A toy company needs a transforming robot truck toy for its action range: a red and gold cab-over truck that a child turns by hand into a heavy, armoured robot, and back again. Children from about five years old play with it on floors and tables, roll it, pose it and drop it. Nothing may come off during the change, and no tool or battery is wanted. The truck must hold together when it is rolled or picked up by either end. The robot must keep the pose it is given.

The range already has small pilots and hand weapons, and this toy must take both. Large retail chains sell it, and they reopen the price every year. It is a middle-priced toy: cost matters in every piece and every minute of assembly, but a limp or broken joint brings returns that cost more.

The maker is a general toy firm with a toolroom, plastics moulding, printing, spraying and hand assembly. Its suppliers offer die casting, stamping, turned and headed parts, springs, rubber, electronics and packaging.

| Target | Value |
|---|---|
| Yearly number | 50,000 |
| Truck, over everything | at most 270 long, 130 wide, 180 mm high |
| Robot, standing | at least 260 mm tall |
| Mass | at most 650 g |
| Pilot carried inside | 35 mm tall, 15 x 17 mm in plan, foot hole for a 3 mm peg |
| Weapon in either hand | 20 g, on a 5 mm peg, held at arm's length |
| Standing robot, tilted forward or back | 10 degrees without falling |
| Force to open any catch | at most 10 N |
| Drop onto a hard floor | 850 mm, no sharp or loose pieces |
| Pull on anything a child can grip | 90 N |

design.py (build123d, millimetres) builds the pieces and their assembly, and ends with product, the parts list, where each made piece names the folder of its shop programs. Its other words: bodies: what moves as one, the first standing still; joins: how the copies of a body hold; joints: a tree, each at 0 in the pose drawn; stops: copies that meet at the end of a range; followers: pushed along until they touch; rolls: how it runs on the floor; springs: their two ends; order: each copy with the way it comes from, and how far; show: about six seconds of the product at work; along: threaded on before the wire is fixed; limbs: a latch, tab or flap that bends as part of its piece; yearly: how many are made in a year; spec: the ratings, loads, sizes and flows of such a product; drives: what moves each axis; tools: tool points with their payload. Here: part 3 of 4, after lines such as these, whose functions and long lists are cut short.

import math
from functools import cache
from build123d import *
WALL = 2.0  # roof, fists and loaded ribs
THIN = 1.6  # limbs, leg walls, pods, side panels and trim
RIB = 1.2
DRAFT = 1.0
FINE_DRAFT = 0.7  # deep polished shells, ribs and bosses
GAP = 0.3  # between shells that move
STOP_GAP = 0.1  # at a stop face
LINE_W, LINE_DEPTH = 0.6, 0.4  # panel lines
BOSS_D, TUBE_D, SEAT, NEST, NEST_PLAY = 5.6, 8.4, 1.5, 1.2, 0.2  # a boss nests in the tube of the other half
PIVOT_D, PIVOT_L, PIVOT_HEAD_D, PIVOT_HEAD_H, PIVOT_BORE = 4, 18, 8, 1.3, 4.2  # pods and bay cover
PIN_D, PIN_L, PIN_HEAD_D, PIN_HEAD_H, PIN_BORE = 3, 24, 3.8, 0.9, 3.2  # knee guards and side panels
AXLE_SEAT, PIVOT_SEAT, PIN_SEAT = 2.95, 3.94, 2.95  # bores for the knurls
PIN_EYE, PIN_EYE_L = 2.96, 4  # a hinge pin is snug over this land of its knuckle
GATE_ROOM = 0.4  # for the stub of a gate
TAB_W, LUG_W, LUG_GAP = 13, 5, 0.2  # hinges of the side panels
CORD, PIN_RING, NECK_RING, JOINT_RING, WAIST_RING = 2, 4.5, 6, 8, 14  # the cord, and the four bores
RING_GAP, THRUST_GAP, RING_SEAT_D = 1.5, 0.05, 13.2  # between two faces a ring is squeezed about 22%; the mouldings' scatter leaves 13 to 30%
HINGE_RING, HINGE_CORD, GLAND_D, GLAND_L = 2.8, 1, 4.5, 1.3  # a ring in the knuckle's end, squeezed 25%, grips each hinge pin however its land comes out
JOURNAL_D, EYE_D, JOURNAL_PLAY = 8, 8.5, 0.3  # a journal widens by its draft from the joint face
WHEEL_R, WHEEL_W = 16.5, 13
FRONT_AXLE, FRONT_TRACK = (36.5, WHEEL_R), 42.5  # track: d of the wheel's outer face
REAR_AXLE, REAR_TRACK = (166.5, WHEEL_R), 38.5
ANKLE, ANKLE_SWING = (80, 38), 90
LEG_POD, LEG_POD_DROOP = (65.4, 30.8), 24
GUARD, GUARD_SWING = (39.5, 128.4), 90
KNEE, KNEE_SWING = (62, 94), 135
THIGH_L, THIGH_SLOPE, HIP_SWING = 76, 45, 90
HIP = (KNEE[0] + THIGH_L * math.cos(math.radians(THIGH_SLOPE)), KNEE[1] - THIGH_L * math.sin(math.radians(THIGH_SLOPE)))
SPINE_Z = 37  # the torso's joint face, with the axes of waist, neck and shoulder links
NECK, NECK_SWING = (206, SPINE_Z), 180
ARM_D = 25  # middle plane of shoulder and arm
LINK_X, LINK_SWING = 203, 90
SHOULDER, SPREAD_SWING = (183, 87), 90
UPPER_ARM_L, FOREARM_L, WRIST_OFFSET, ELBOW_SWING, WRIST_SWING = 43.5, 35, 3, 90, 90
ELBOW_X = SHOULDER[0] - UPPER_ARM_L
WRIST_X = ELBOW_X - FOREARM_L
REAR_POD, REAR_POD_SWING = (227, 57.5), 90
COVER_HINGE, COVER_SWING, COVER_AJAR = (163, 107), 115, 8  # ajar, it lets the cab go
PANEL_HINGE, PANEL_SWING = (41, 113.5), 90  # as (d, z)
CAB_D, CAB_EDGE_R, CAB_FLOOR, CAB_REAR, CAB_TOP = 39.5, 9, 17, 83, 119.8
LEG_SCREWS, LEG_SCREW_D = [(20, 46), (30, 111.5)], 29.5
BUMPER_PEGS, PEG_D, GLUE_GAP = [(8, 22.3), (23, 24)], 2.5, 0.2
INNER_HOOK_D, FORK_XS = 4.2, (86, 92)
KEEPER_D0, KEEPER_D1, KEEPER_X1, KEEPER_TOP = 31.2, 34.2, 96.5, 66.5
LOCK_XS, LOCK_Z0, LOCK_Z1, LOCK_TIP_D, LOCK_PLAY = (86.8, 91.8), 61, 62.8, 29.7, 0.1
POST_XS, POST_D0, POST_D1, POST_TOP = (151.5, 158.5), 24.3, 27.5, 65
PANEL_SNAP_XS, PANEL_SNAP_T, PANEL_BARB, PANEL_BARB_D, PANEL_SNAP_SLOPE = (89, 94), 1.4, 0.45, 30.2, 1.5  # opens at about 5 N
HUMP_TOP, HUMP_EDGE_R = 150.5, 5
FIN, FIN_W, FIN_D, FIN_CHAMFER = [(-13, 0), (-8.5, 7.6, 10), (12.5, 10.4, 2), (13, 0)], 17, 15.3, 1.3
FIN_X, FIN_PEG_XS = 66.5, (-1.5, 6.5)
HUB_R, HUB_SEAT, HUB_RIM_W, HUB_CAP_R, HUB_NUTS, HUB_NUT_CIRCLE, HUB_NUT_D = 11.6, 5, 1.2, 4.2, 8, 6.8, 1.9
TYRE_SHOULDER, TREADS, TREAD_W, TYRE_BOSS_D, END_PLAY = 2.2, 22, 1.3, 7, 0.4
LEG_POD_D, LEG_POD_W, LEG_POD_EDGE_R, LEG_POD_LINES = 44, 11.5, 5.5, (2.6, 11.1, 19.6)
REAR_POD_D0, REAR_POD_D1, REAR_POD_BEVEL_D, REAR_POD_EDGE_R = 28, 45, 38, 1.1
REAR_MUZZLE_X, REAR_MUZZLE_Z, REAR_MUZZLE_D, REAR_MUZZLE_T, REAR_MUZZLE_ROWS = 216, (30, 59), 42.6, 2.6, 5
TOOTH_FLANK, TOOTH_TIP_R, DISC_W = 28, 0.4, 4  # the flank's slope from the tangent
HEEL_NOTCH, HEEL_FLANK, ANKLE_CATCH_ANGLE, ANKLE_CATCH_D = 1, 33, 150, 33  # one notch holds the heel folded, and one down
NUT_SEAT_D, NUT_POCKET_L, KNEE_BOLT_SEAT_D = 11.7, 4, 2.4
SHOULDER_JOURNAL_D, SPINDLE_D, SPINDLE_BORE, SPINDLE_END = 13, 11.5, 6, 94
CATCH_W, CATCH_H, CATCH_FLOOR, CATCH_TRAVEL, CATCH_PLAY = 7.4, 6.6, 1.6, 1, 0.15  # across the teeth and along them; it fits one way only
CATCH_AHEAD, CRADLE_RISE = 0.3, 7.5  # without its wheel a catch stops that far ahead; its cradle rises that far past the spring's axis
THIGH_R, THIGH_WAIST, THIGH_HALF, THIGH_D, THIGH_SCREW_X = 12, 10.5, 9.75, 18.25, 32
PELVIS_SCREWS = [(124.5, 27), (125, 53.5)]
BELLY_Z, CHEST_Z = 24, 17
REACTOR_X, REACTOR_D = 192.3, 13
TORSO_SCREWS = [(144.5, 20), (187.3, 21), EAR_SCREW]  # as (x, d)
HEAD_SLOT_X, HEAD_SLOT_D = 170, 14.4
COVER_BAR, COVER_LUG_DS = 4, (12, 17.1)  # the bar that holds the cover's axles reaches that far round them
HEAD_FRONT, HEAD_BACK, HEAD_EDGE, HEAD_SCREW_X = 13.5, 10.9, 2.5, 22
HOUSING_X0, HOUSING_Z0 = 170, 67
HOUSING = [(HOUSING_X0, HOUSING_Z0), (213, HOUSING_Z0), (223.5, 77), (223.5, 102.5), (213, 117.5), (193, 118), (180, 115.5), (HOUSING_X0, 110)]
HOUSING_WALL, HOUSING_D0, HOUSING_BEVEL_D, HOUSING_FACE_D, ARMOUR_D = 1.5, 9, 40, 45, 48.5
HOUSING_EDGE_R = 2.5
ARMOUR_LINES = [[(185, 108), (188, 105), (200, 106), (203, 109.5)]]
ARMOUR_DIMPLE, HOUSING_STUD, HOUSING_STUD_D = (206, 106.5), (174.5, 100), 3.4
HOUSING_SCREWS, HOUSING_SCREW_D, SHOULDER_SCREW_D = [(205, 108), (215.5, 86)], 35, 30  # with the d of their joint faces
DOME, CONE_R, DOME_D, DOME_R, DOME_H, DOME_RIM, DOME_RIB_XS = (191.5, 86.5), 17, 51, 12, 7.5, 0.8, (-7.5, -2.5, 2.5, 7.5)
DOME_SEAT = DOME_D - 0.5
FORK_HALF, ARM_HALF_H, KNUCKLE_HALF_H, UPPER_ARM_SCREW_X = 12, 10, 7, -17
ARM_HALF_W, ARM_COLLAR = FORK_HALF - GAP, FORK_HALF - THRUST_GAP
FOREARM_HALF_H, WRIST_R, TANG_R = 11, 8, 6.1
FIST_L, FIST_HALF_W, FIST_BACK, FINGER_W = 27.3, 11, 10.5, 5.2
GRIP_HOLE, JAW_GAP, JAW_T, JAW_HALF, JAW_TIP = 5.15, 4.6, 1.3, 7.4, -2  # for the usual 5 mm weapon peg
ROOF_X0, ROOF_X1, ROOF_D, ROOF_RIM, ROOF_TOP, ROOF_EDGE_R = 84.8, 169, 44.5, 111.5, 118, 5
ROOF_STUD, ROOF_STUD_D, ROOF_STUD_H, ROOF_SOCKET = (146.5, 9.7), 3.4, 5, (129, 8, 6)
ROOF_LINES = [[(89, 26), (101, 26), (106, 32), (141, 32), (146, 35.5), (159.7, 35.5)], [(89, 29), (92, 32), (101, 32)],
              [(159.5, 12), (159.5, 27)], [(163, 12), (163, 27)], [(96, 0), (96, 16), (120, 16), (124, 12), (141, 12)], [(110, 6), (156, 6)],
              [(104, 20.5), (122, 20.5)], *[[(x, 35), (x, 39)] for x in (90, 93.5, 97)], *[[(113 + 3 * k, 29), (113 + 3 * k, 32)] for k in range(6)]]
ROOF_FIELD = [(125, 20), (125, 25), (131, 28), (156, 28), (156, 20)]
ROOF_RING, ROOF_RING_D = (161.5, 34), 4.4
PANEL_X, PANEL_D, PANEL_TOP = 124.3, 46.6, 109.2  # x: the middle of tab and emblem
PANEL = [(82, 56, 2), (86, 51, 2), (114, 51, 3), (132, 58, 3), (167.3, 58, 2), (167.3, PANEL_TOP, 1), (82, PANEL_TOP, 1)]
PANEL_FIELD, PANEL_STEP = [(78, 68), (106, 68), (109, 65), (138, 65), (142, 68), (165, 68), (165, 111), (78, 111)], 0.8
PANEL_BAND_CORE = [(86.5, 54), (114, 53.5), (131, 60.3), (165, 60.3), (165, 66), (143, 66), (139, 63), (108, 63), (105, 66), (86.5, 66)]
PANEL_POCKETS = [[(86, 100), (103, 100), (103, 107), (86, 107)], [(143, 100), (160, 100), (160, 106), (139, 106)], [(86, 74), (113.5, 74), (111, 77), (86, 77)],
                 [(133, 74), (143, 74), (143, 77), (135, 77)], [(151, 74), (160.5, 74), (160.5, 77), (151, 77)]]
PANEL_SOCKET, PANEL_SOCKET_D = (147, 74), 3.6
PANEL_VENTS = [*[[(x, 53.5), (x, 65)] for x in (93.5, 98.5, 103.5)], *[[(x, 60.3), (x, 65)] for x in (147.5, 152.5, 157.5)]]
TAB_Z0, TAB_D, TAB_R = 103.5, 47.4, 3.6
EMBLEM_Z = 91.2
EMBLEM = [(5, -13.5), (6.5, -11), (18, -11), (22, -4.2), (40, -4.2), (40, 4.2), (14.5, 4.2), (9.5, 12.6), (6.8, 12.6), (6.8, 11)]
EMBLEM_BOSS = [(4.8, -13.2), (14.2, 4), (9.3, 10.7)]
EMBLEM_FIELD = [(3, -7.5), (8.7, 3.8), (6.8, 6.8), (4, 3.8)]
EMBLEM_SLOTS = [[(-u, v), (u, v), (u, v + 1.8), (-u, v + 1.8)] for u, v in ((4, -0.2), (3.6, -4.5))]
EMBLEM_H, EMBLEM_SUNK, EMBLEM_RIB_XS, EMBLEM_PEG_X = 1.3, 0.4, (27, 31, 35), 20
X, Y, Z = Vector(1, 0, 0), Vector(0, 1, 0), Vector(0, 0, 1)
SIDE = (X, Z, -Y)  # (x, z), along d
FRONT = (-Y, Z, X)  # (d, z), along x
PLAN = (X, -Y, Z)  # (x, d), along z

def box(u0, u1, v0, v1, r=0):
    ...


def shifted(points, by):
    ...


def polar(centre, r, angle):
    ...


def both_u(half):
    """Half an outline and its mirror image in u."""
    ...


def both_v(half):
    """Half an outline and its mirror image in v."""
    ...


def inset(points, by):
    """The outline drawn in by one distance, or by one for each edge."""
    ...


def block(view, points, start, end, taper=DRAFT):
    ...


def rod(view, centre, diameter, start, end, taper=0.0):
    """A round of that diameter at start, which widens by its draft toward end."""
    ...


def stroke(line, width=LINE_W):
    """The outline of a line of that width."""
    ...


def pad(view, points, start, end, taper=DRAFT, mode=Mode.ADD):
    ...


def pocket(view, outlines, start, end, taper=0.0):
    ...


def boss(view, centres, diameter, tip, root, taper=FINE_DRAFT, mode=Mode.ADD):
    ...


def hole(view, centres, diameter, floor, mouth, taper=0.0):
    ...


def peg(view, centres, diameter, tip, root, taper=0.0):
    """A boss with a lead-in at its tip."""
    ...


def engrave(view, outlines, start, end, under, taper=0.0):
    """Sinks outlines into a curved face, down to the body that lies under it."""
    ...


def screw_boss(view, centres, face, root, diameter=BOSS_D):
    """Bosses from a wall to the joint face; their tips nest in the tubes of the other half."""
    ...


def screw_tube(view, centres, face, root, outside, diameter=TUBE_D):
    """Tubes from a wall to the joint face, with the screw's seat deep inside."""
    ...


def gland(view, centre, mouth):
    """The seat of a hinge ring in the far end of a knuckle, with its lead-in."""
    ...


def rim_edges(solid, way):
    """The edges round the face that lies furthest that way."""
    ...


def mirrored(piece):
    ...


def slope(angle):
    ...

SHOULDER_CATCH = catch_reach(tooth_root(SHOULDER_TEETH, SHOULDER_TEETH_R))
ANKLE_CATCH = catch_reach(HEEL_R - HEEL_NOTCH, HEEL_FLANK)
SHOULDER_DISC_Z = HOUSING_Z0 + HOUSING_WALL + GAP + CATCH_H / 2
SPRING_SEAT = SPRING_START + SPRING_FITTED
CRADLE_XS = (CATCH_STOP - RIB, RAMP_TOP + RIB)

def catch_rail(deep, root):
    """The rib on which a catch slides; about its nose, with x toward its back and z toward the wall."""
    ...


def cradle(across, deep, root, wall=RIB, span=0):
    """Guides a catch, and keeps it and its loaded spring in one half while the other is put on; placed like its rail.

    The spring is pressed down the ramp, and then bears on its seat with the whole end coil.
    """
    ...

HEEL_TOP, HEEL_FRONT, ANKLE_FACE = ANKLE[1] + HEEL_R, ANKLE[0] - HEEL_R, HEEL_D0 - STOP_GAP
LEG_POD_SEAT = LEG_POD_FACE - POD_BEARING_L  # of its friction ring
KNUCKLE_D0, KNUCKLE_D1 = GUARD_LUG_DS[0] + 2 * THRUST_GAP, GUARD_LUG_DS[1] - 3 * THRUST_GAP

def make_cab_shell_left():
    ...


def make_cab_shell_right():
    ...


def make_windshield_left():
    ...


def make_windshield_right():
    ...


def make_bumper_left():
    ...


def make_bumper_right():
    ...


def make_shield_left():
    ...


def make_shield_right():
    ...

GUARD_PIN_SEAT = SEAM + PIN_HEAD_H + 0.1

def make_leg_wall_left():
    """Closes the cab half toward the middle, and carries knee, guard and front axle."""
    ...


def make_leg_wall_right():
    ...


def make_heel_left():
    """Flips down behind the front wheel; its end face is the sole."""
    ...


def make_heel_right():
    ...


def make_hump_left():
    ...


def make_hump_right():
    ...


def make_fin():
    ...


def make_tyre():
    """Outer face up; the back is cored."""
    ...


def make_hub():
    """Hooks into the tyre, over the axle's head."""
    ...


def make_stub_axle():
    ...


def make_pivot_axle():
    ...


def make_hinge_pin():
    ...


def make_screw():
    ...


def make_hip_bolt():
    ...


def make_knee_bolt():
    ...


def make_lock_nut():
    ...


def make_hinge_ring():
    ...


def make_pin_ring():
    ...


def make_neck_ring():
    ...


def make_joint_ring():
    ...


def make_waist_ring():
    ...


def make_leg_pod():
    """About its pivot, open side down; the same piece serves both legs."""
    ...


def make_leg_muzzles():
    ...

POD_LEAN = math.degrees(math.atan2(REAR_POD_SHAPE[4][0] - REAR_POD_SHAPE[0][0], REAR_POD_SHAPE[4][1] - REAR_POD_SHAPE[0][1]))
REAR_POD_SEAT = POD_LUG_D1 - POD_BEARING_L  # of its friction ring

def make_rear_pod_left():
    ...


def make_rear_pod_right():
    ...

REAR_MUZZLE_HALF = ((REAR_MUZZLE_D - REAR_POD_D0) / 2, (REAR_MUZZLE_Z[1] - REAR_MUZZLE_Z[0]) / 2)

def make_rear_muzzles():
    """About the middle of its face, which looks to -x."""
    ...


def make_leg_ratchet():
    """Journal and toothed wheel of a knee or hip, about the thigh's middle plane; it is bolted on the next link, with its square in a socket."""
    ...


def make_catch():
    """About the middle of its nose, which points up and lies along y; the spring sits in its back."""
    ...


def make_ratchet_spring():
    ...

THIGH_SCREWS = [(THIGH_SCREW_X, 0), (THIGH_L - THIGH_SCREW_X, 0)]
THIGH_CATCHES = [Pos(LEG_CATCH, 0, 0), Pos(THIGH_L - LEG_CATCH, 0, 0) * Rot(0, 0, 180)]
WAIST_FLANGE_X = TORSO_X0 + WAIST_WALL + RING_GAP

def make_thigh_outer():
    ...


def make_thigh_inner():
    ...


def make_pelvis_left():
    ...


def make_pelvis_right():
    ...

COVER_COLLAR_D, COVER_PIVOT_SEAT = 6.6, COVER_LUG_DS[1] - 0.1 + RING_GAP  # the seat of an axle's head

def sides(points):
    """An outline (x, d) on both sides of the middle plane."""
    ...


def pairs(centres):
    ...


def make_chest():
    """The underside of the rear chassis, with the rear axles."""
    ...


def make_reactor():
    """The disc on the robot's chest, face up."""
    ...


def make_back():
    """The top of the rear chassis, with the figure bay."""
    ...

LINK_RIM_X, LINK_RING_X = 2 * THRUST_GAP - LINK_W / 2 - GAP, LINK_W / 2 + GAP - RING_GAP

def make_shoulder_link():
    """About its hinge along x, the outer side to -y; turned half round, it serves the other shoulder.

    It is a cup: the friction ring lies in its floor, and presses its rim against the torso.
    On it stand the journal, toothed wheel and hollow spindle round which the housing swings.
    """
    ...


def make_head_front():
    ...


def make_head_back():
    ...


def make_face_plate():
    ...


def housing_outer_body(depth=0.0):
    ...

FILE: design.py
@cache
def housing_outer_skin():
    with BuildPart() as skin:
        add(housing_outer_body())
        pocket(SIDE, map(stroke, ARMOUR_LINES), ARMOUR_D, ARMOUR_D - LINE_DEPTH)
        boss(SIDE, [HOUSING_STUD], HOUSING_STUD_D, HOUSING_FACE_D + 0.8, HOUSING_FACE_D - 0.2, 10)
        hole(SIDE, [ARMOUR_DIMPLE], 2, ARMOUR_D - 0.6, ARMOUR_D + 1)
        hole(SIDE, [DOME], 2 * (DOME_R + GATE_ROOM), DOME_SEAT, DOME_D + 1)  # the dome's seat clears its gate's stub
    return skin.part


def housing_inner_body(depth=0.0):
    with BuildPart() as housing:
        pad(SIDE, inset(HOUSING, depth), ARM_D, HOUSING_D0 + depth, FINE_DRAFT)
        fillet([e for e in housing.edges() if e.center().Y > 1 - ARM_D and e.center().X > HOUSING_X0 + 3], HOUSING_EDGE_R - depth)
    return housing.part


def housing_ribs(root):
    """What the two halves share inside: the fork's back and the three bearings of the link."""
    fork = SHOULDER[0] + ARM_HALF_H + STOP_GAP + 0.15
    pad(SIDE, box(fork, fork + THIN, SPINDLE_END - WALL, 119), ARM_D, root, -0.5)
    pad(SIDE, box(fork + 0.5, HOUSING[2][0] - 1, SPINDLE_END - WALL - 0.3, SPINDLE_END - 0.5), ARM_D, root, -0.5)
    for z0, z1 in ((HOUSING_Z0 + 1, SHOULDER_DISC_Z - DISC_W / 2 - GAP), (SHOULDER_DISC_Z + DISC_W / 2 + GAP, SHOULDER[1] - ARM_HALF_H - 0.5)):
        pad(SIDE, box(LINK_X - 9.5, LINK_X + 9.5, z0, z1), ARM_D, root, -0.5)


def shoulder_cradle():
    return shoulder_catch(outward) * cradle(CATCH_H, CATCH_W, DOME_D - ARM_D, 1)


def housing_openings(way):
    fork = box(HOUSING_X0 - 5, SHOULDER[0] + ARM_HALF_H + STOP_GAP + 0.1, SHOULDER[1] - ARM_HALF_H - STOP_GAP - 0.1, 130)
    return [block(SIDE, fork, ARM_D, ARM_D + way * FORK_HALF, 0.5)]


def housing_half(skin, room, way, root):
    with BuildPart() as ribs:
        housing_ribs(root)
        if way > 0:
            add(shoulder_cradle())
            screw_boss(SIDE, HOUSING_SCREWS, HOUSING_SCREW_D, root)
            for angle in (0, 90):  # gussets of the arm's journal; their ends are its thrust face
                pad(SIDE, stroke([polar(SHOULDER, s * RING_SEAT_D / 2, angle) for s in (-1, 1)], RIB), ARM_D + FORK_HALF, root, -0.5)
        else:
            add(shoulder_catch(inward) * catch_rail(CATCH_W, ARM_D - root))
    with BuildPart() as half:
        add(skin)
        add(room.cut(*ribs.solids()), mode=Mode.SUBTRACT)
        add(housing_openings(way), mode=Mode.SUBTRACT)
        hole(PLAN, [(LINK_X, ARM_D)], SHOULDER_JOURNAL_D + JOURNAL_PLAY, HOUSING_Z0 - 1, SHOULDER_DISC_Z)
        hole(PLAN, [(LINK_X, ARM_D)], SPINDLE_D - 0.35 + JOURNAL_PLAY, SPINDLE_END, SHOULDER_DISC_Z, 0.5)
    return half.part


DOME_PEGS = [(DOME[0], DOME[1] + s * 6.3) for s in (-1, 1)]


@cache
def make_housing_outer_left():
    with BuildPart() as half:
        add(housing_half(housing_outer_skin(), housing_outer_body(HOUSING_WALL), 1, DOME_D))
        add(shoulder_cradle() & block(SIDE, box(160, 220, 60, 90), 0, ARM_D, 0))
        screw_boss(SIDE, [SHOULDER], SHOULDER_SCREW_D, DOME_SEAT - HOUSING_WALL + 0.2, JOURNAL_D)
        hole(SIDE, DOME_PEGS, PEG_D + GLUE_GAP, DOME_SEAT - HOUSING_WALL - 0.1, DOME_D)
    return half.part


def make_housing_outer_right():
    return mirrored(make_housing_outer_left())


@cache
def make_housing_inner_left():
    with BuildPart() as half:
        add(housing_half(housing_inner_body(), housing_inner_body(HOUSING_WALL), -1, HOUSING_D0))
        # room for the outer half's cradle
        x1, x0 = (LINK_X - SHOULDER_CATCH - x for x in CRADLE_XS)
        room = block(SIDE, box(x0 - GAP, x1 + GAP, HOUSING_Z0 - 1, SHOULDER[1] - 9), ARM_D - CRADLE_RISE - GAP, ARM_D, -0.5)
        add(room.cut(shoulder_catch(inward) * catch_rail(CATCH_W, ARM_D - HOUSING_D0)), mode=Mode.SUBTRACT)
        screw_tube(SIDE, HOUSING_SCREWS, HOUSING_SCREW_D, HOUSING_D0 + 1, HOUSING_D0 - 1)
        boss(SIDE, [SHOULDER], RING_SEAT_D, ARM_D - ARM_COLLAR - RING_GAP, HOUSING_D0 + 1, 3)
        screw_tube(SIDE, [SHOULDER], SHOULDER_SCREW_D, HOUSING_D0 + 1, HOUSING_D0 - 1, JOURNAL_D - 0.15)
    return half.part


def make_housing_inner_right():
    return mirrored(make_housing_inner_left())


def dome_body(depth=0.0):
    rise = DOME_H - DOME_RIM
    radius = (DOME_R**2 + rise**2) / (2 * rise)
    return Solid.make_sphere(radius - depth, Plane((0, 0, DOME_H - radius))) & rod(PLAN, (0, 0), 2 * DOME_R, 0, 20)


def make_dome():
    with BuildPart() as dome:
        add(dome_body())
        engrave(PLAN, [box(x - 0.8, x + 0.8, -15, 15) for x in DOME_RIB_XS], 1.5, 12, dome_body(0.6))
        add(dome_body(WALL), mode=Mode.SUBTRACT)
        peg(PLAN, shifted(DOME_PEGS, (-DOME[0], -DOME[1])), PEG_D - 0.05, -HOUSING_WALL, 4.9, FINE_DRAFT)
    return dome.part


# ================================================================ arms
def upper_arm_body(depth=0.0):
    """About the shoulder's axis, the elbow toward -x, joint face down."""
    r, w, k = ARM_HALF_H - depth, ARM_HALF_W - depth, KNUCKLE_HALF_H - depth
    step, end = FORK_HALF + 0.2 - UPPER_ARM_L + depth, -UPPER_ARM_L - w
    side = both_v([(r, r, r), (step, r), (step, k), (end - 1, k)])
    with BuildPart() as arm:
        pad(PLAN, side, 0, w, FINE_DRAFT)
        pad(SIDE, [(20, -w), (20, w + 1), (-UPPER_ARM_L + 5, w + 1), (-UPPER_ARM_L + 5, w), (end, w, w), (end, -w, w)], -15, 15, 0, Mode.INTERSECT)
    return arm.part


@cache
def upper_arm_skin():
    with BuildPart() as skin:
        add(upper_arm_body())
        pocket(PLAN, [stroke([(x, -12), (x, 12)]) for x in (-10.5, -23.5)], ARM_HALF_W, ARM_HALF_W - LINE_DEPTH)
        boss(PLAN, [(0, 0)], RING_SEAT_D, ARM_COLLAR, ARM_HALF_W, 10)
    return skin.part


@cache
def upper_arm_half():
    with BuildPart() as half:
        add(upper_arm_skin())
        add(upper_arm_body(THIN), mode=Mode.SUBTRACT)
        boss(PLAN, [(0, 0)], EYE_D + 3, ARM_HALF_W - 4, ARM_HALF_W - 1, 3)
        hole(PLAN, [(0, 0)], EYE_D, ARM_COLLAR, 0, DRAFT)
        hole(SIDE, [(-UPPER_ARM_L, 0)], EYE_D, -15, 15)
    return half.part


def make_upper_arm_outer():
    with BuildPart() as half:
        add(upper_arm_half())
        screw_boss(PLAN, [(UPPER_ARM_SCREW_X, 0)], 0, ARM_HALF_W - THIN + 0.3)
    return half.part


def make_upper_arm_inner():
    with BuildPart() as half:
        add(upper_arm_half())
        screw_tube(PLAN, [(UPPER_ARM_SCREW_X, 0)], 0, ARM_HALF_W - THIN + 0.3, ARM_HALF_W + 1)
    return half.part


WRIST = (-FOREARM_L, WRIST_OFFSET)
FIST_STOP_X = FIST_HALF_W + STOP_GAP - FOREARM_L
FOREARM = [(FORK_HALF, -FORK_HALF, 0.5), (FORK_HALF, FORK_HALF, FORK_HALF), (-26, FORK_HALF, 20), (WRIST[0] - WRIST_R, WRIST_OFFSET + WRIST_R, 7.5),
           (WRIST[0] - WRIST_R, WRIST_OFFSET - WRIST_R, WRIST_R), (FIST_STOP_X, WRIST_OFFSET - WRIST_R), (FIST_STOP_X, -FORK_HALF, 0.5)]


def forearm_body(way, depth=0.0):
    """About the elbow, the wrist toward -x; way says which half."""
    with BuildPart() as arm:
        pad(PLAN, inset(FOREARM, depth), 0, way * (FOREARM_HALF_H - depth), FINE_DRAFT)
    return arm.part


@cache
def forearm_skin(way):
    with BuildPart() as skin:
        add(forearm_body(way))
        face = way * FOREARM_HALF_H
        pocket(PLAN, [stroke([(x, -13), (x - 2, 0), (x, 13)]) for x in (-12, -17, -22)], face, face - way * LINE_DEPTH)
    return skin.part


def forearm_half(way):
    with BuildPart() as half:
        add(forearm_skin(way))
        add(forearm_body(way, THIN), mode=Mode.SUBTRACT)
        # the walls end where upper arm and fist meet them
        elbow = ARM_HALF_W + STOP_GAP + 0.1
        tang = TANG_R + STOP_GAP + 0.05
        wrist = shifted([(-12, tang), (0, tang), (tang, 0), (tang, -9), (-12, -9)], WRIST)
        pocket(PLAN, [[(-elbow, 15), (15, 15), (15, -15), (-8, -15), (-8, 0), (-elbow, 0)], wrist], 0, way * (KNUCKLE_HALF_H + GAP), FINE_DRAFT)
        # pads for the friction rings above, thrust pads below
        diameter, gap = (RING_SEAT_D + 1, RING_GAP) if way > 0 else (EYE_D + 3, THRUST_GAP)
        boss(PLAN, [(0, 0), WRIST], diameter, way * (KNUCKLE_HALF_H + gap), way * (FOREARM_HALF_H - 1), 3)
    return half.part


@cache
def make_forearm_top_left():
    with BuildPart() as half:
        add(forearm_half(1))
        screw_boss(PLAN, [(0, 0), WRIST], 0, FOREARM_HALF_H - THIN + 0.3, JOURNAL_D)
    return half.part


def make_forearm_top_right():
    return mirrored(make_forearm_top_left())


@cache
def make_forearm_bottom_left():
    with BuildPart() as half:
        add(forearm_half(-1))
        screw_tube(PLAN, [(0, 0), WRIST], 0, 1 - FOREARM_HALF_H, -FOREARM_HALF_H - 1, JOURNAL_D)
    return half.part


def make_forearm_bottom_right():
    return mirrored(make_forearm_bottom_left())


FIST_ROOT, GRIP_V = WRIST_R + 0.4, 8.5 - FIST_L
FIST = [(-FIST_HALF_W, -FIST_ROOT, 1), (-FIST_HALF_W, -FIST_L, 3), (FIST_HALF_W, -FIST_L, 3), (FIST_HALF_W, -FIST_ROOT, 1)]


def fist_body(depth=0.0):
    with BuildPart() as fist:
        pad(PLAN, inset(FIST, depth), -KNUCKLE_HALF_H, FIST_BACK - depth)
        knuckles = [(-FIST_L - 1 + depth * 1.4, FIST_BACK - 5), (-FIST_L + 5 + depth * 1.4, FIST_BACK + 1),
                    (-FIST_L - 5, FIST_BACK + 1), (-FIST_L - 5, FIST_BACK - 5)]
        pocket(FRONT, [knuckles], -15, 15)
    return fist.part


@cache
def fist_skin():
    """About the wrist, folded toward the middle, the back of the hand up."""
    with BuildPart() as skin:
        add(fist_body())
        engrave(PLAN, [box(x - 0.5, x + 0.5, -FIST_L - 1, -FIST_L + 9) for x in (-FINGER_W, 0, FINGER_W)], -KNUCKLE_HALF_H, FIST_BACK + 1, fist_body(0.6))
        pad(PLAN, [(-TANG_R, TANG_R, TANG_R), (-TANG_R, -FIST_ROOT - 1), (TANG_R, -FIST_ROOT - 1), (TANG_R, TANG_R, TANG_R)], -KNUCKLE_HALF_H, KNUCKLE_HALF_H, 0.5)
        hole(PLAN, [(0, 0)], JOURNAL_D + JOURNAL_PLAY, 0, KNUCKLE_HALF_H, FINE_DRAFT)
    return skin.part

@cache
def make_fist_left():
    with BuildPart() as fist:
        add(fist_skin())
        add(fist_body(WALL), mode=Mode.SUBTRACT)
        pocket(PLAN, [box(-4.2, 4.2, -FIST_ROOT - WALL - 1, -5.8)], -KNUCKLE_HALF_H, KNUCKLE_HALF_H - WALL, DRAFT)
        hole(PLAN, [(0, 0)], JOURNAL_D + JOURNAL_PLAY, 0, -KNUCKLE_HALF_H, FINE_DRAFT)
        # two holes guide the usual 5 mm weapon peg, and two jaws between them pinch it
        hole(FRONT, [(GRIP_V, 0)], GRIP_HOLE, -FIST_HALF_W, FIST_HALF_W)
        near = JAW_GAP / 2 - JAW_TIP * slope(0.5)
        jaw = both_u([(JAW_HALF - 1.5, near), (JAW_HALF, near + 0.4), (JAW_HALF, near + JAW_T)])
        for outline in sides(jaw):
            add(block(PLAN, shifted(outline, (0, GRIP_V)), JAW_TIP, FIST_BACK, -0.5) & fist_body(WALL / 2))
    return fist.part


def make_fist_right():
    return mirrored(make_fist_left())


# ================================================================ roof and side panels
TAB_X0, TAB_X1 = PANEL_X - TAB_W / 2, PANEL_X + TAB_W / 2
PANEL_PIN_X = TAB_X1 + LUG_GAP + LUG_W - 0.2  # the seat of its head; the pin goes in from the roof's rear


def roof_body(depth=0.0):
    section = both_u([(ROOF_D - depth, ROOF_RIM), (ROOF_D - 0.2 - depth, ROOF_TOP - depth, ROOF_EDGE_R - depth)])
    return block(FRONT, section, 70, 180, 0) & block(PLAN, box(ROOF_X0 + depth, ROOF_X1 + depth, -50, 50), ROOF_RIM, 125)


@cache
def roof_skin():
    with BuildPart() as skin:
        add(roof_body())
        pocket(PLAN, [*sides(ROOF_FIELD), *(stroke(line, 0.8) for half in ROOF_LINES for line in sides(half))], ROOF_TOP + 1, ROOF_TOP - LINE_DEPTH)
        rings = pairs([ROOF_RING])
        add([rod(PLAN, c, ROOF_RING_D, ROOF_TOP - LINE_DEPTH, ROOF_TOP + 1).cut(rod(PLAN, c, ROOF_RING_D - 1.6, 110, 125)) for c in rings], mode=Mode.SUBTRACT)
        peg(PLAN, pairs([ROOF_STUD]), ROOF_STUD_D, ROOF_TOP + ROOF_STUD_H, ROOF_TOP - 1, DRAFT)
    return skin.part


def make_roof():
    """The cover of the figure bay; the side panels hang from it."""
    with BuildPart() as roof:
        add(roof_skin())
        add(roof_body(WALL), mode=Mode.SUBTRACT)
        d, z = PANEL_HINGE
        under = ROOF_TOP - 1
        for s in (-1, 1):
            # lugs of the panels' hinges, each with a cross rib
            lug = [(d - 4, under), (d - 3.3, z - 3.3, 2.8), (d + 2, z - 3.3, 0.8), (d + 3.1, ROOF_RIM), (d + 3, z), (d - 1, under)]
            for x0 in (TAB_X0 - LUG_GAP - LUG_W, TAB_X1 + LUG_GAP):
                add(block(FRONT, [(s * u, *rest) for u, *rest in lug], x0 - 1, x0 + LUG_W + 1, 0) & block(PLAN, box(x0, x0 + LUG_W, -50, 50), under, 105, 0.5))
                pad(PLAN, stroke([(x0 + LUG_W / 2, s * u) for u in (COVER_LUG_DS[1] - RIB / 2, d)], RIB), under, ROOF_RIM + 0.5, 0.5)
            # its own lug, which backs the rear edge where that is the stop, and two long ribs
            (x, z0), r, (near, far) = COVER_HINGE, PIVOT_HEAD_D / 2 + 0.6, COVER_LUG_DS
            lug = [(x - r - 0.6, under), (x - r, z0 - r, r - 0.2), (x + r, z0 - r, r - 0.6), (ROOF_X1 - 0.15, ROOF_TOP - WALL), (ROOF_X1 - 0.15, under)]
            rib = [(ROOF_X0 + 1, under), (ROOF_X0 + 1, ROOF_TOP - 5), (x - r + 0.5, z0), (x - r + 0.5, under)]
            for outline, faces in ((lug, (near, far)), (rib, (near, near + RIB)), (rib, (far - RIB, far))):
                add(block(SIDE, outline, 0, s * 20, 0) & block(PLAN, box(ROOF_X0, 180, *sorted(s * u for u in faces)), under, 100, 0.5))
            # a prong of the fork that draws the cab halves together
            prong = [(INNER_HOOK_D + LOCK_PLAY - 0.05, under), (INNER_HOOK_D + LOCK_PLAY, ROOF_RIM + 1), (INNER_HOOK_D + 0.8, ROOF_RIM - 2.7),
                     (INNER_HOOK_D + 1.9, ROOF_RIM - 2.7), (INNER_HOOK_D + 0.1 + WALL, under)]
            add(block(FRONT, [(s * u, v) for u, v in prong], 80, 100, 0) & block(PLAN, box(*FORK_XS, -10, 10), under, 100, 0.5))
        pocket(PLAN, sides(box(TAB_X0 - LUG_GAP, TAB_X1 + LUG_GAP, d - TAB_R - STOP_GAP, 50)), ROOF_RIM, ROOF_TOP + 1, FINE_DRAFT)
        x, length, width = ROOF_SOCKET
        pocket(PLAN, [box(x - length / 2, x + length / 2, -width / 2, width / 2, 1)], ROOF_TOP - WALL - 1, ROOF_TOP + 1)
        pins = [(s * d, z) for s in (-1, 1)]
        hole(FRONT, pins, PIN_SEAT, PANEL_PIN_X - PIN_L - 0.5, PANEL_PIN_X)
        hole(FRONT, pins, PIN_HEAD_D + GAP, PANEL_PIN_X, ROOF_X1 + 1, 0.5)
        hole(SIDE, [COVER_HINGE], PIVOT_BORE, -COVER_LUG_DS[1], COVER_LUG_DS[1])
    return roof.part


EMBLEM_CENTRE = (PANEL_X, EMBLEM_Z)
PANEL_FIELD_D = PANEL_D - PANEL_STEP


def snap_underside(d, lower=0.0):
    """A point under the panel's snap finger, which carries its lower rim on toward the middle."""
    return d, PANEL[1][1] - (PANEL_HINGE[0] - d) * slope(PANEL_SNAP_SLOPE) - lower


PANEL_SNAP = [snap_underside(PANEL_HINGE[0]), snap_underside(KEEPER_D0 - 0.1), snap_underside(PANEL_BARB_D, PANEL_BARB),
              snap_underside(PANEL_BARB_D - 1.6, -0.5), snap_underside(PANEL_BARB_D - 1.6, -PANEL_SNAP_T), snap_underside(PANEL_HINGE[0], -PANEL_SNAP_T)]


@cache
def panel_skin():
    with BuildPart() as skin:
        d, z = PANEL_HINGE
        pad(SIDE, PANEL, d, PANEL_D + PANEL_STEP / 2, 2)
        fillet(rim_edges(skin.part, -Y), PANEL_STEP * 0.75)
        pocket(SIDE, [PANEL_FIELD], PANEL_D + 1, PANEL_FIELD_D)
        pocket(SIDE, PANEL_POCKETS, PANEL_FIELD_D, PANEL_FIELD_D - 0.6, 25)
        pocket(SIDE, [stroke(line, 1) for line in PANEL_VENTS], PANEL_D + 1, PANEL_D - 0.2)
        pocket(SIDE, [shifted(inset(both_u(EMBLEM), -GLUE_GAP), EMBLEM_CENTRE)], PANEL_FIELD_D, PANEL_FIELD_D - EMBLEM_SUNK)
        hole(SIDE, [PANEL_SOCKET], PANEL_SOCKET_D, d, PANEL_D + 1)
        # the tab is the hinge's knuckle; its tail meets the roof when the panel is shut
        tail = ROOF_TOP - WALL - STOP_GAP
        tab = [(d, TAB_Z0 - 0.3), (TAB_D, TAB_Z0), (TAB_D, z + TAB_R - 0.1, 2.5), (d, z + TAB_R), (d - 2, z + TAB_R - 0.6),
               (d - 2.6, tail), (d - 6, tail - 0.1), (d - 6, tail - 1.7), (d - 2.6, z - 2), (d, z - TAB_R)]
        add(block(FRONT, tab, TAB_X0 - 1, TAB_X1 + 1, 0) & Solid.fuse(block(SIDE, box(TAB_X0, TAB_X1, 95, 125), d, 50),
                                                                      block(SIDE, box(TAB_X0, TAB_X1, 95, 125), d, 30)))
    return skin.part


@cache
def make_side_panel_left():
    with BuildPart() as panel:
        d, z = PANEL_HINGE
        add(panel_skin())
        pocket(SIDE, [inset(PANEL, THIN)], d, PANEL_FIELD_D - THIN - 0.1, 2)
        pocket(SIDE, [PANEL_BAND_CORE], d, PANEL_D - THIN + 0.3, 2)
        pocket(SIDE, [box(TAB_X0 + THIN, TAB_X1 - THIN, TAB_Z0 + 2, z - TAB_R)], d, TAB_D - 2.2, 3)
        pad(SIDE, box(CAB_REAR + 0.4, CAB_REAR + 0.4 + RIB, PANEL[0][1], PANEL_TOP - 1), CAB_D - 2, PANEL_FIELD_D - 1, -0.5)  # lip behind the cab
        pad(SIDE, box(CAB_REAR + 1, PANEL[5][0] - 1, TAB_Z0, TAB_Z0 + THIN), PANEL_FIELD_D - 1, CAB_D - 1.8, FINE_DRAFT)  # stiffens the top
        pocket(SIDE, [shifted(slot, EMBLEM_CENTRE) for slot in EMBLEM_SLOTS], d, PANEL_D)
        # two ribs carry the tab
        rib = [(PANEL_FIELD_D - 1, z - 2), (d - 2.6, z - 2), (d - 2.6, TAB_Z0), (d + 2, PANEL_FIELD[0][1]), (PANEL_FIELD_D - 1, PANEL_FIELD[0][1])]
        for x0 in (TAB_X0 + 0.2, TAB_X1 - 0.2 - THIN):
            add(block(FRONT, rib, TAB_X0, TAB_X1, 0) & block(SIDE, box(x0, x0 + THIN, 50, 120), PANEL_FIELD_D, 30, 0.5))
        hole(FRONT, [PANEL_HINGE], PIN_EYE, TAB_X0 - 1, TAB_X1 + 1)
        hole(FRONT, [PANEL_HINGE], PIN_BORE - 0.1, TAB_X0 + PIN_EYE_L, TAB_X1 + 1, 0.5)
        gland(FRONT, PANEL_HINGE, TAB_X1)
        # the tab that enters the cab's keeper, and the fork that straddles the back's post
        root, (x0, x1), (p0, p1) = PANEL_FIELD_D - 0.3, LOCK_XS, POST_XS
        shoulder, throat = KEEPER_D1 + STOP_GAP, POST_D1 + GAP
        tab = [(CAB_REAR + 1, root), (CAB_REAR + 1.2, shoulder), (x0 - 0.05, shoulder), (x0, KEEPER_D0 - 0.5), (x0 + 0.7, LOCK_TIP_D),
               (x1 - 0.7, LOCK_TIP_D), (x1, KEEPER_D0 - 0.5), (x1 + 0.05, shoulder), (KEEPER_X1 - 1, shoulder), (KEEPER_X1 + 3, root)]
        fork = [(p0 - 8.5, root), (p0 - 4.5, POST_D0 - 1.3), (p0 - 1.1, POST_D0 - 1.3), (p0 - 0.2, POST_D0 + 0.5), (p0 - LOCK_PLAY - 0.05, throat),
                (p1 + LOCK_PLAY + 0.05, throat), (p1 + 0.2, POST_D0 + 0.5), (p1 + 1.1, POST_D0 - 1.3), (p1 + 4.5, POST_D0 - 1.3), (p1 + 6.5, root)]
        for outline in (tab, fork):
            add(block(PLAN, outline, LOCK_Z0 - 1, LOCK_Z1 + 1, 0) & block(SIDE, box(80, 170, LOCK_Z0 - 0.1, LOCK_Z1 + 0.1), root, 20, 0.5))
        pad(FRONT, PANEL_SNAP, *PANEL_SNAP_XS, 0)
        hole(SIDE, [(PANEL_X + s * EMBLEM_PEG_X, EMBLEM_Z) for s in (-1, 1)], PEG_D + GLUE_GAP, d, PANEL_D)
    return panel.part


def make_side_panel_right():
    return mirrored(make_side_panel_left())


def make_emblem():
    """Face up, the top toward +y."""
    with BuildPart() as emblem:
        flat = (X, Y, Z)
        pad(flat, both_u(EMBLEM), 0, EMBLEM_H, 3)
        pad(flat, both_u(EMBLEM_BOSS), EMBLEM_H, EMBLEM_H + 0.6, 20)
        pocket(flat, [both_u(EMBLEM_FIELD)], EMBLEM_H + 1, EMBLEM_H)
        pocket(flat, [stroke([(-3.5, 7.5), (-2.5, 5.5), (2.5, 5.5), (3.5, 7.5)])], EMBLEM_H + 1, EMBLEM_H + 0.2)
        pocket(flat, [stroke([(s * x, -5), (s * x, 5)], 0.8) for x in EMBLEM_RIB_XS for s in (-1, 1)], EMBLEM_H + 1, EMBLEM_H - 0.3)
        pocket(flat, EMBLEM_SLOTS, -1, EMBLEM_H + 1)
        peg(flat, [(s * EMBLEM_PEG_X, 0) for s in (-1, 1)], PEG_D, -THIN, 0)
    return emblem.part


# ================================================================ places
LEFT, RIGHT = -1, 1  # the sign of y
SIDES = (LEFT, RIGHT)


def outward(side, centre, d, turn=0):
    """A piece at (x, z) and d on that side, its z pointing away from the middle; turn takes its x toward the truck's z."""
    return Pos(centre[0], side * d, centre[1]) * Rot(-90 * side, 0, 0) * Rot(0, 0, -side * turn)


def inward(side, centre, d, turn=0):
    return outward(-side, centre, -d, turn)


def upright(side, centre, d):
    """Like outward, with the piece's y up on both sides."""
    return outward(side, centre, d) * Rot(0, 0, 90 * (side + 1))


def thigh(side):
    return outward(side, KNEE, THIGH_D, -THIGH_SLOPE)


def along_thigh(distance):
    return polar(KNEE, distance, -THIGH_SLOPE)


def ankle_catch(facing, side=LEFT):
    """The place of the heel's cradle, facing outward, or of its rail, facing inward."""
    return facing(side, polar(ANKLE, ANKLE_CATCH, ANKLE_CATCH_ANGLE), ANKLE_CATCH_D, ANKLE_CATCH_ANGLE)


def shoulder_catch(facing, side=LEFT):
    return facing(side, (LINK_X - SHOULDER_CATCH, SHOULDER_DISC_Z), ARM_D, 180)


CLICKS = {"knee": "thigh", "hip": "thigh", "shoulder": "shoulder", "ankle": "leg"}  # the joints that click, and the links that carry their catches


def catch_places(side):
    """The catches of those joints: z points at the wheel."""
    forward, across = Rot(0, -90, 0), Rot(0, 0, 90)
    return [*(thigh(side) * place * forward * across for place in THIGH_CATCHES), shoulder_catch(outward, side) * forward,
            ankle_catch(outward, side) * forward * across]


SUNK = NEST + SEAT  # from a joint face to its screw's head
FROM_BELOW = Rot(180, 0, 0)
WHEELS = [(side, axle, track) for axle, track in ((FRONT_AXLE, FRONT_TRACK), (REAR_AXLE, REAR_TRACK)) for side in SIDES]
LEG_POD_PLACES = [outward(LEFT, LEG_POD, LEG_POD_D, LEG_POD_DROOP), outward(RIGHT, LEG_POD, LEG_POD_D)]
HEAD_STOWED = Pos(NECK[0], 0, NECK[1]) * Rot(0, 0, 180)
REAR_MUZZLE_PLACES = [Pos(REAR_MUZZLE_X, s * (REAR_POD_D0 + REAR_MUZZLE_HALF[0]), sum(REAR_MUZZLE_Z) / 2) * Rot(0, POD_LEAN, 0) for s in SIDES]


def screw_places(side):
    """Each side's screws, by what they close."""
    return {"leg": [*[inward(side, c, LEG_SCREW_D - SUNK) for c in LEG_SCREWS], inward(side, ANKLE, ANKLE_FACE - SUNK)],
            "thigh": [inward(side, along_thigh(x), THIGH_D - SUNK) for x, _ in THIGH_SCREWS],
            "torso": [Pos(x, side * d, SPINE_Z - SUNK) * FROM_BELOW for x, d in TORSO_SCREWS],
            "housing": [*[inward(side, c, HOUSING_SCREW_D - SUNK) for c in HOUSING_SCREWS], inward(side, SHOULDER, SHOULDER_SCREW_D - SUNK)],
            "upper arm": [inward(side, (SHOULDER[0] + UPPER_ARM_SCREW_X, SHOULDER[1]), ARM_D - SUNK)],
            "forearm": [Pos(x, side * d, SHOULDER[1] - SUNK) * FROM_BELOW for x, d in ((ELBOW_X, ARM_D), (WRIST_X, ARM_D + WRIST_OFFSET))]}


def ring_places(side):
    """Each side's friction rings, by their bore and by what they hold."""
    middle, along_x = RING_GAP / 2, Rot(0, 90, 0)
    knuckle = SHOULDER[1] + KNUCKLE_HALF_H + middle
    return {HINGE_RING: {"guard": outward(side, GUARD, KNUCKLE_D1 - GLAND_L / 2),
                         "panel": Pos(TAB_X1 - GLAND_L / 2, side * PANEL_HINGE[0], PANEL_HINGE[1]) * along_x},
            PIN_RING: {"leg pod": outward(side, LEG_POD, LEG_POD_SEAT - middle),
                       "rear pod": outward(side, REAR_POD, REAR_POD_SEAT - middle),
                       "cover": outward(side, COVER_HINGE, COVER_PIVOT_SEAT - middle)},
            NECK_RING: {"neck": outward(side, NECK, HEAD_SLOT_D - middle)},
            JOINT_RING: {"link": Pos(LINK_X - side * (LINK_RING_X + middle), side * ARM_D, SPINE_Z) * along_x,
                         "spread": outward(side, SHOULDER, ARM_D - ARM_COLLAR - middle),
                         "elbow": Pos(ELBOW_X, side * ARM_D, knuckle),
                         "wrist": Pos(WRIST_X, side * (ARM_D + WRIST_OFFSET), knuckle)}}


def rings(bore):
    """The places of the rings of that bore, left and right in turn."""
    return [ring_places(side)[bore][job] for job in ring_places(LEFT)[bore] for side in SIDES]


SCREWS = {**{(side, job): places for side in SIDES for job, places in screw_places(side).items()},
          (0, "pelvis"): [outward(RIGHT, c, SUNK) for c in PELVIS_SCREWS],
          (0, "head"): [HEAD_STOWED * Pos(HEAD_SCREW_X, 0, -SUNK) * FROM_BELOW]}

if __name__ == "__main__":
    here = Location()
    fin, tyre, hub, axle, pin, screw = make_fin(), make_tyre(), make_hub(), make_stub_axle(), make_hinge_pin(), make_screw()
    leg_pod, leg_muzzles, rear_muzzles, dome, emblem = make_leg_pod(), make_leg_muzzles(), make_rear_muzzles(), make_dome(), make_emblem()
    thigh_outer, thigh_inner, arm_outer, arm_inner, link = make_thigh_outer(), make_thigh_inner(), make_upper_arm_outer(), make_upper_arm_inner(), make_shoulder_link()
    leg_ratchet, catch, spring, pivot = make_leg_ratchet(), make_catch(), make_ratchet_spring(), make_pivot_axle()
    knee_bolt, nut, hinge_ring = make_knee_bolt(), make_lock_nut(), make_hinge_ring()
    pin_ring, neck_ring, joint_ring, waist_ring = make_pin_ring(), make_neck_ring(), make_joint_ring(), make_waist_ring()
    assembly = Compound(children=[
        here * make_cab_shell_left(),  # Cab shell left-1
        here * make_cab_shell_right(),  # Cab shell right-1
        here * make_leg_wall_left(),  # Leg wall left-1
        here * make_leg_wall_right(),  # Leg wall right-1
        here * make_windshield_left(),  # Windshield left-1
        here * make_windshield_right(),  # Windshield right-1
        here * make_bumper_left(),  # Bumper left-1
        here * make_bumper_right(),  # Bumper right-1
        here * make_shield_left(),  # Shield left-1
        here * make_shield_right(),  # Shield right-1
        here * make_heel_left(),  # Heel left-1
        here * make_heel_right(),  # Heel right-1
        here * make_hump_left(),  # Hump left-1
        here * make_hump_right(),  # Hump right-1
        *[Pos(FIN_X, s * FIN_D, HUMP_TOP) * fin for s in SIDES],  # Fin
        *[place * leg_pod for place in LEG_POD_PLACES],  # Leg pod
        *[place * leg_muzzles for place in LEG_POD_PLACES],  # Leg muzzles
        *[outward(s, c, d - WHEEL_W) * tyre for s, c, d in WHEELS],  # Tyre
        *[outward(s, c, d - HUB_SEAT) * hub for s, c, d in WHEELS],  # Hub
        *[outward(s, c, d - HUB_SEAT + END_PLAY / 2) * axle for s, c, d in WHEELS],  # Stub axle
        *[inward(s, LEG_POD, LEG_POD_SEAT - RING_GAP) * pivot for s in SIDES],  # Pivot axle
        *[inward(s, REAR_POD, REAR_POD_SEAT - RING_GAP) * pivot for s in SIDES],  # Pivot axle
        *[outward(s, COVER_HINGE, COVER_PIVOT_SEAT) * pivot for s in SIDES],  # Pivot axle
        *[thigh(s) * thigh_outer for s in SIDES],  # Thigh outer
        *[inward(s, KNEE, THIGH_D, -THIGH_SLOPE) * thigh_inner for s in SIDES],  # Thigh inner
        *[outward(s, c, THIGH_D) * leg_ratchet for s in SIDES for c in (KNEE, HIP)],  # Leg ratchet
        *[inward(s, KNEE, KNEE_BOLT_SEAT_D) * knee_bolt for s in SIDES],  # Knee bolt
        outward(RIGHT, HIP, NUT_SEAT_D) * make_hip_bolt(),  # Hip bolt-1
        *[outward(s, c, NUT_SEAT_D) * nut for s, c in ((LEFT, KNEE), (RIGHT, KNEE), (LEFT, HIP))],  # Lock nut
        *[place * catch for s in SIDES for place in catch_places(s)],  # Catch
        *[place * Pos(0, 0, -SPRING_SEAT) * spring for s in SIDES for place in catch_places(s)],  # Ratchet spring
        here * make_pelvis_left(),  # Pelvis left-1
        here * make_pelvis_right(),  # Pelvis right-1
        here * make_chest(),  # Chest-1
        here * make_back(),  # Back-1
        Pos(REACTOR_X, 0, CHEST_Z + 0.7) * FROM_BELOW * make_reactor(),  # Reactor-1
        HEAD_STOWED * make_head_front(),  # Head front-1
        HEAD_STOWED * FROM_BELOW * make_head_back(),  # Head back-1
        HEAD_STOWED * Pos(0, 0, HEAD_FRONT) * make_face_plate(),  # Face plate-1
        here * make_rear_pod_left(),  # Rear pod left-1
        here * make_rear_pod_right(),  # Rear pod right-1
        *[place * rear_muzzles for place in REAR_MUZZLE_PLACES],  # Rear muzzles
        *[Pos(LINK_X, s * ARM_D, SPINE_Z) * Rot(0, 0, 90 * (s + 1)) * link for s in SIDES],  # Shoulder link
        here * make_housing_outer_left(),  # Housing outer left-1
        here * make_housing_outer_right(),  # Housing outer right-1
        here * make_housing_inner_left(),  # Housing inner left-1
        here * make_housing_inner_right(),  # Housing inner right-1
        *[outward(s, DOME, DOME_SEAT) * dome for s in SIDES],  # Dome
        *[outward(s, SHOULDER, ARM_D) * arm_outer for s in SIDES],  # Upper arm outer
        *[inward(s, SHOULDER, ARM_D) * arm_inner for s in SIDES],  # Upper arm inner
        Pos(ELBOW_X, -ARM_D, SHOULDER[1]) * make_forearm_top_left(),  # Forearm top left-1
        Pos(ELBOW_X, ARM_D, SHOULDER[1]) * make_forearm_top_right(),  # Forearm top right-1
        Pos(ELBOW_X, -ARM_D, SHOULDER[1]) * make_forearm_bottom_left(),  # Forearm bottom left-1
        Pos(ELBOW_X, ARM_D, SHOULDER[1]) * make_forearm_bottom_right(),  # Forearm bottom right-1
        Pos(WRIST_X, -ARM_D - WRIST_OFFSET, SHOULDER[1]) * make_fist_left(),  # Fist left-1
        Pos(WRIST_X, ARM_D + WRIST_OFFSET, SHOULDER[1]) * make_fist_right(),  # Fist right-1
        here * make_roof(),  # Roof-1
        here * make_side_panel_left(),  # Side panel left-1
        here * make_side_panel_right(),  # Side panel right-1
        *[upright(s, EMBLEM_CENTRE, PANEL_FIELD_D - EMBLEM_SUNK) * emblem for s in SIDES],  # Emblem
        *[inward(s, GUARD, GUARD_PIN_SEAT) * pin for s in SIDES],  # Hinge pin
        *[Pos(PANEL_PIN_X, s * PANEL_HINGE[0], PANEL_HINGE[1]) * Rot(0, 90, 0) * pin for s in SIDES],  # Hinge pin
        *[place * hinge_ring for place in rings(HINGE_RING)],  # Hinge ring
        *[place * pin_ring for place in rings(PIN_RING)],  # Pin ring
        *[place * neck_ring for place in rings(NECK_RING)],  # Neck ring
        *[place * joint_ring for place in rings(JOINT_RING)],  # Joint ring
        Pos(WAIST_FLANGE_X - RING_GAP / 2, 0, SPINE_Z) * Rot(0, 90, 0) * waist_ring,  # Waist ring-1
        *[place * screw for places in SCREWS.values() for place in places],  # Screw
    ])

# ================================================================ the product
RED, GOLD, BLUE, BLACK, GREY = "#b0101f plastic", "#dcb05a plastic", "#2470c2 plastic", "#1b1b1d plastic", "#b8b8b8 plastic"
NAMES = {LEFT: "left", RIGHT: "right"}
HANDED = {"Cab shell": RED, "Leg wall": RED, "Windshield": BLUE, "Bumper": GOLD, "Shield": GOLD, "Heel": RED, "Hump": RED, "Pelvis": RED, "Rear pod": RED,
          "Housing outer": RED, "Housing inner": RED, "Forearm top": RED, "Forearm bottom": RED, "Fist": RED, "Side panel": RED}
IN_ABS = {**{f"{name} {hand}": finish for name, finish in HANDED.items() for hand in NAMES.values()},
          "Fin": GOLD, "Leg pod": RED, "Leg muzzles": BLACK, "Rear muzzles": BLACK, "Tyre": BLACK, "Hub": GREY, "Thigh outer": GOLD, "Thigh inner": GOLD,
          "Chest": RED, "Back": RED, "Reactor": BLUE, "Head front": RED, "Head back": RED, "Face plate": GOLD, "Dome": GOLD,
          "Upper arm outer": GOLD, "Upper arm inner": GOLD, "Roof": RED, "Emblem": GOLD}
MADE = {**{name: ("ABS", finish) for name, finish in IN_ABS.items()},
        "Leg ratchet": ("acetal (POM)", BLACK), "Shoulder link": ("acetal (POM)", RED), "Catch": ("PA6", BLACK),
        **{name: ("cold-heading steel C10C", "nickel") for name in ("Stub axle", "Pivot axle", "Hinge pin")},
        "Ratchet spring": ("spring steel", "steel")}
RINGS = {"Hinge ring": HINGE_RING, "Pin ring": PIN_RING, "Neck ring": NECK_RING, "Joint ring": JOINT_RING, "Waist ring": WAIST_RING}


def screws(side, job):
    """The names of the screws that do that job."""
    jobs = [key for key, places in SCREWS.items() for _ in places]
    return [f"Screw-{k}" for k, key in enumerate(jobs, 1) if key == (side, job)]


def copies(side):
    """The names of one side's copies."""
    k, hand = SIDES.index(side), NAMES[side]
    twins = ("Fin", "Leg pod", "Leg muzzles", "Rear muzzles", "Thigh outer", "Thigh inner", "Shoulder link",
             "Knee bolt", "Dome", "Upper arm outer", "Upper arm inner", "Emblem")
    jobs = {"Tyre": ("front tyre", "rear tyre"), "Hub": ("front hub", "rear hub"),
            "Stub axle": ("front axle", "rear axle"), "Pivot axle": ("leg pod axle", "rear pod axle", "cover axle"),
            "Hinge pin": ("guard pin", "panel pin"), "Lock nut": ("knee nut",),
            **{name: [f"{job} ring" for job in ring_places(side).get(bore, ())] for name, bore in RINGS.items()}}
    return {**{name.lower(): f"{name} {hand}-1" for name in HANDED}, **{name.lower(): f"{name}-{k + 1}" for name in twins},
            **{job: f"{name}-{2 * n + k + 1}" for name, uses in jobs.items() for n, job in enumerate(uses)},
            **{f"{joint} ratchet": f"Leg ratchet-{2 * k + n + 1}" for n, joint in enumerate(("knee", "hip"))},
            **{f"{joint} {part}": f"{name}-{len(CLICKS) * k + n + 1}" for n, joint in enumerate(CLICKS)
               for part, name in (("catch", "Catch"), ("spring", "Ratchet spring"))}}


def of(side, *parts):
    return [copies(side)[part] for part in parts]


def both(*parts):
    return [name for side in SIDES for name in of(side, *parts)]


def each(**angles):
    """The same angles on the left and on the right."""
    return {f"{hand} {joint.replace('_', ' ')}": angle for joint, angle in angles.items() for hand in NAMES.values()}


def bodies(side):
    named = {"leg": of(side, "cab shell", "leg wall", "windshield", "bumper", "shield", "knee ratchet", "knee bolt", "knee nut", "front axle", "ankle spring",
                       "guard ring") + screws(side, "leg"),
             "heel": of(side, "heel"), "guard": of(side, "hump", "fin", "guard pin"),
             "leg pod": of(side, "leg pod", "leg muzzles", "leg pod axle", "leg pod ring"),
             "front wheel": of(side, "front tyre", "front hub"), "rear wheel": of(side, "rear tyre", "rear hub"),
             "thigh": of(side, "thigh outer", "thigh inner", "knee spring", "hip spring") + screws(side, "thigh"),
             **{f"{joint} catch": of(side, f"{joint} catch") for joint in CLICKS},
             "rear pod": of(side, "rear pod", "rear muzzles", "rear pod axle", "rear pod ring"), "panel": of(side, "side panel", "emblem", "panel ring"),
             "link": of(side, "shoulder link", "link ring"),
             "shoulder": of(side, "housing outer", "housing inner", "dome", "shoulder spring", "spread ring") + screws(side, "housing"),
             "upper arm": of(side, "upper arm outer", "upper arm inner") + screws(side, "upper arm"),
             "forearm": of(side, "forearm top", "forearm bottom", "elbow ring", "wrist ring") + screws(side, "forearm"), "fist": of(side, "fist")}
    return {f"{NAMES[side]} {name}": members for name, members in named.items()}


def hinge(name, on, moves, centre, y, axis, swing=None, **more):
    return {"name": name, "type": "hinge", "on": on, "moves": moves, "at": [centre[0], y, centre[1]],
            "axis": axis, **({"range": [0, swing]} if swing else {}), **more}


RISING, FALLING = [0, -1, 0], [0, 1, 0]  # axes that turn the truck's rear up, and down
ARMS_OUT = each(shoulder_fold=LINK_SWING)
WINGS_OPEN = each(side_panel=PANEL_SWING)
UNLOCKED = {**WINGS_OPEN, "bay cover": COVER_AJAR}
STANDING = {**each(ankle=ANKLE_SWING, knee_guard=GUARD_SWING, knee=KNEE_SWING, hip=THIGH_SLOPE), **WINGS_OPEN, **ARMS_OUT}
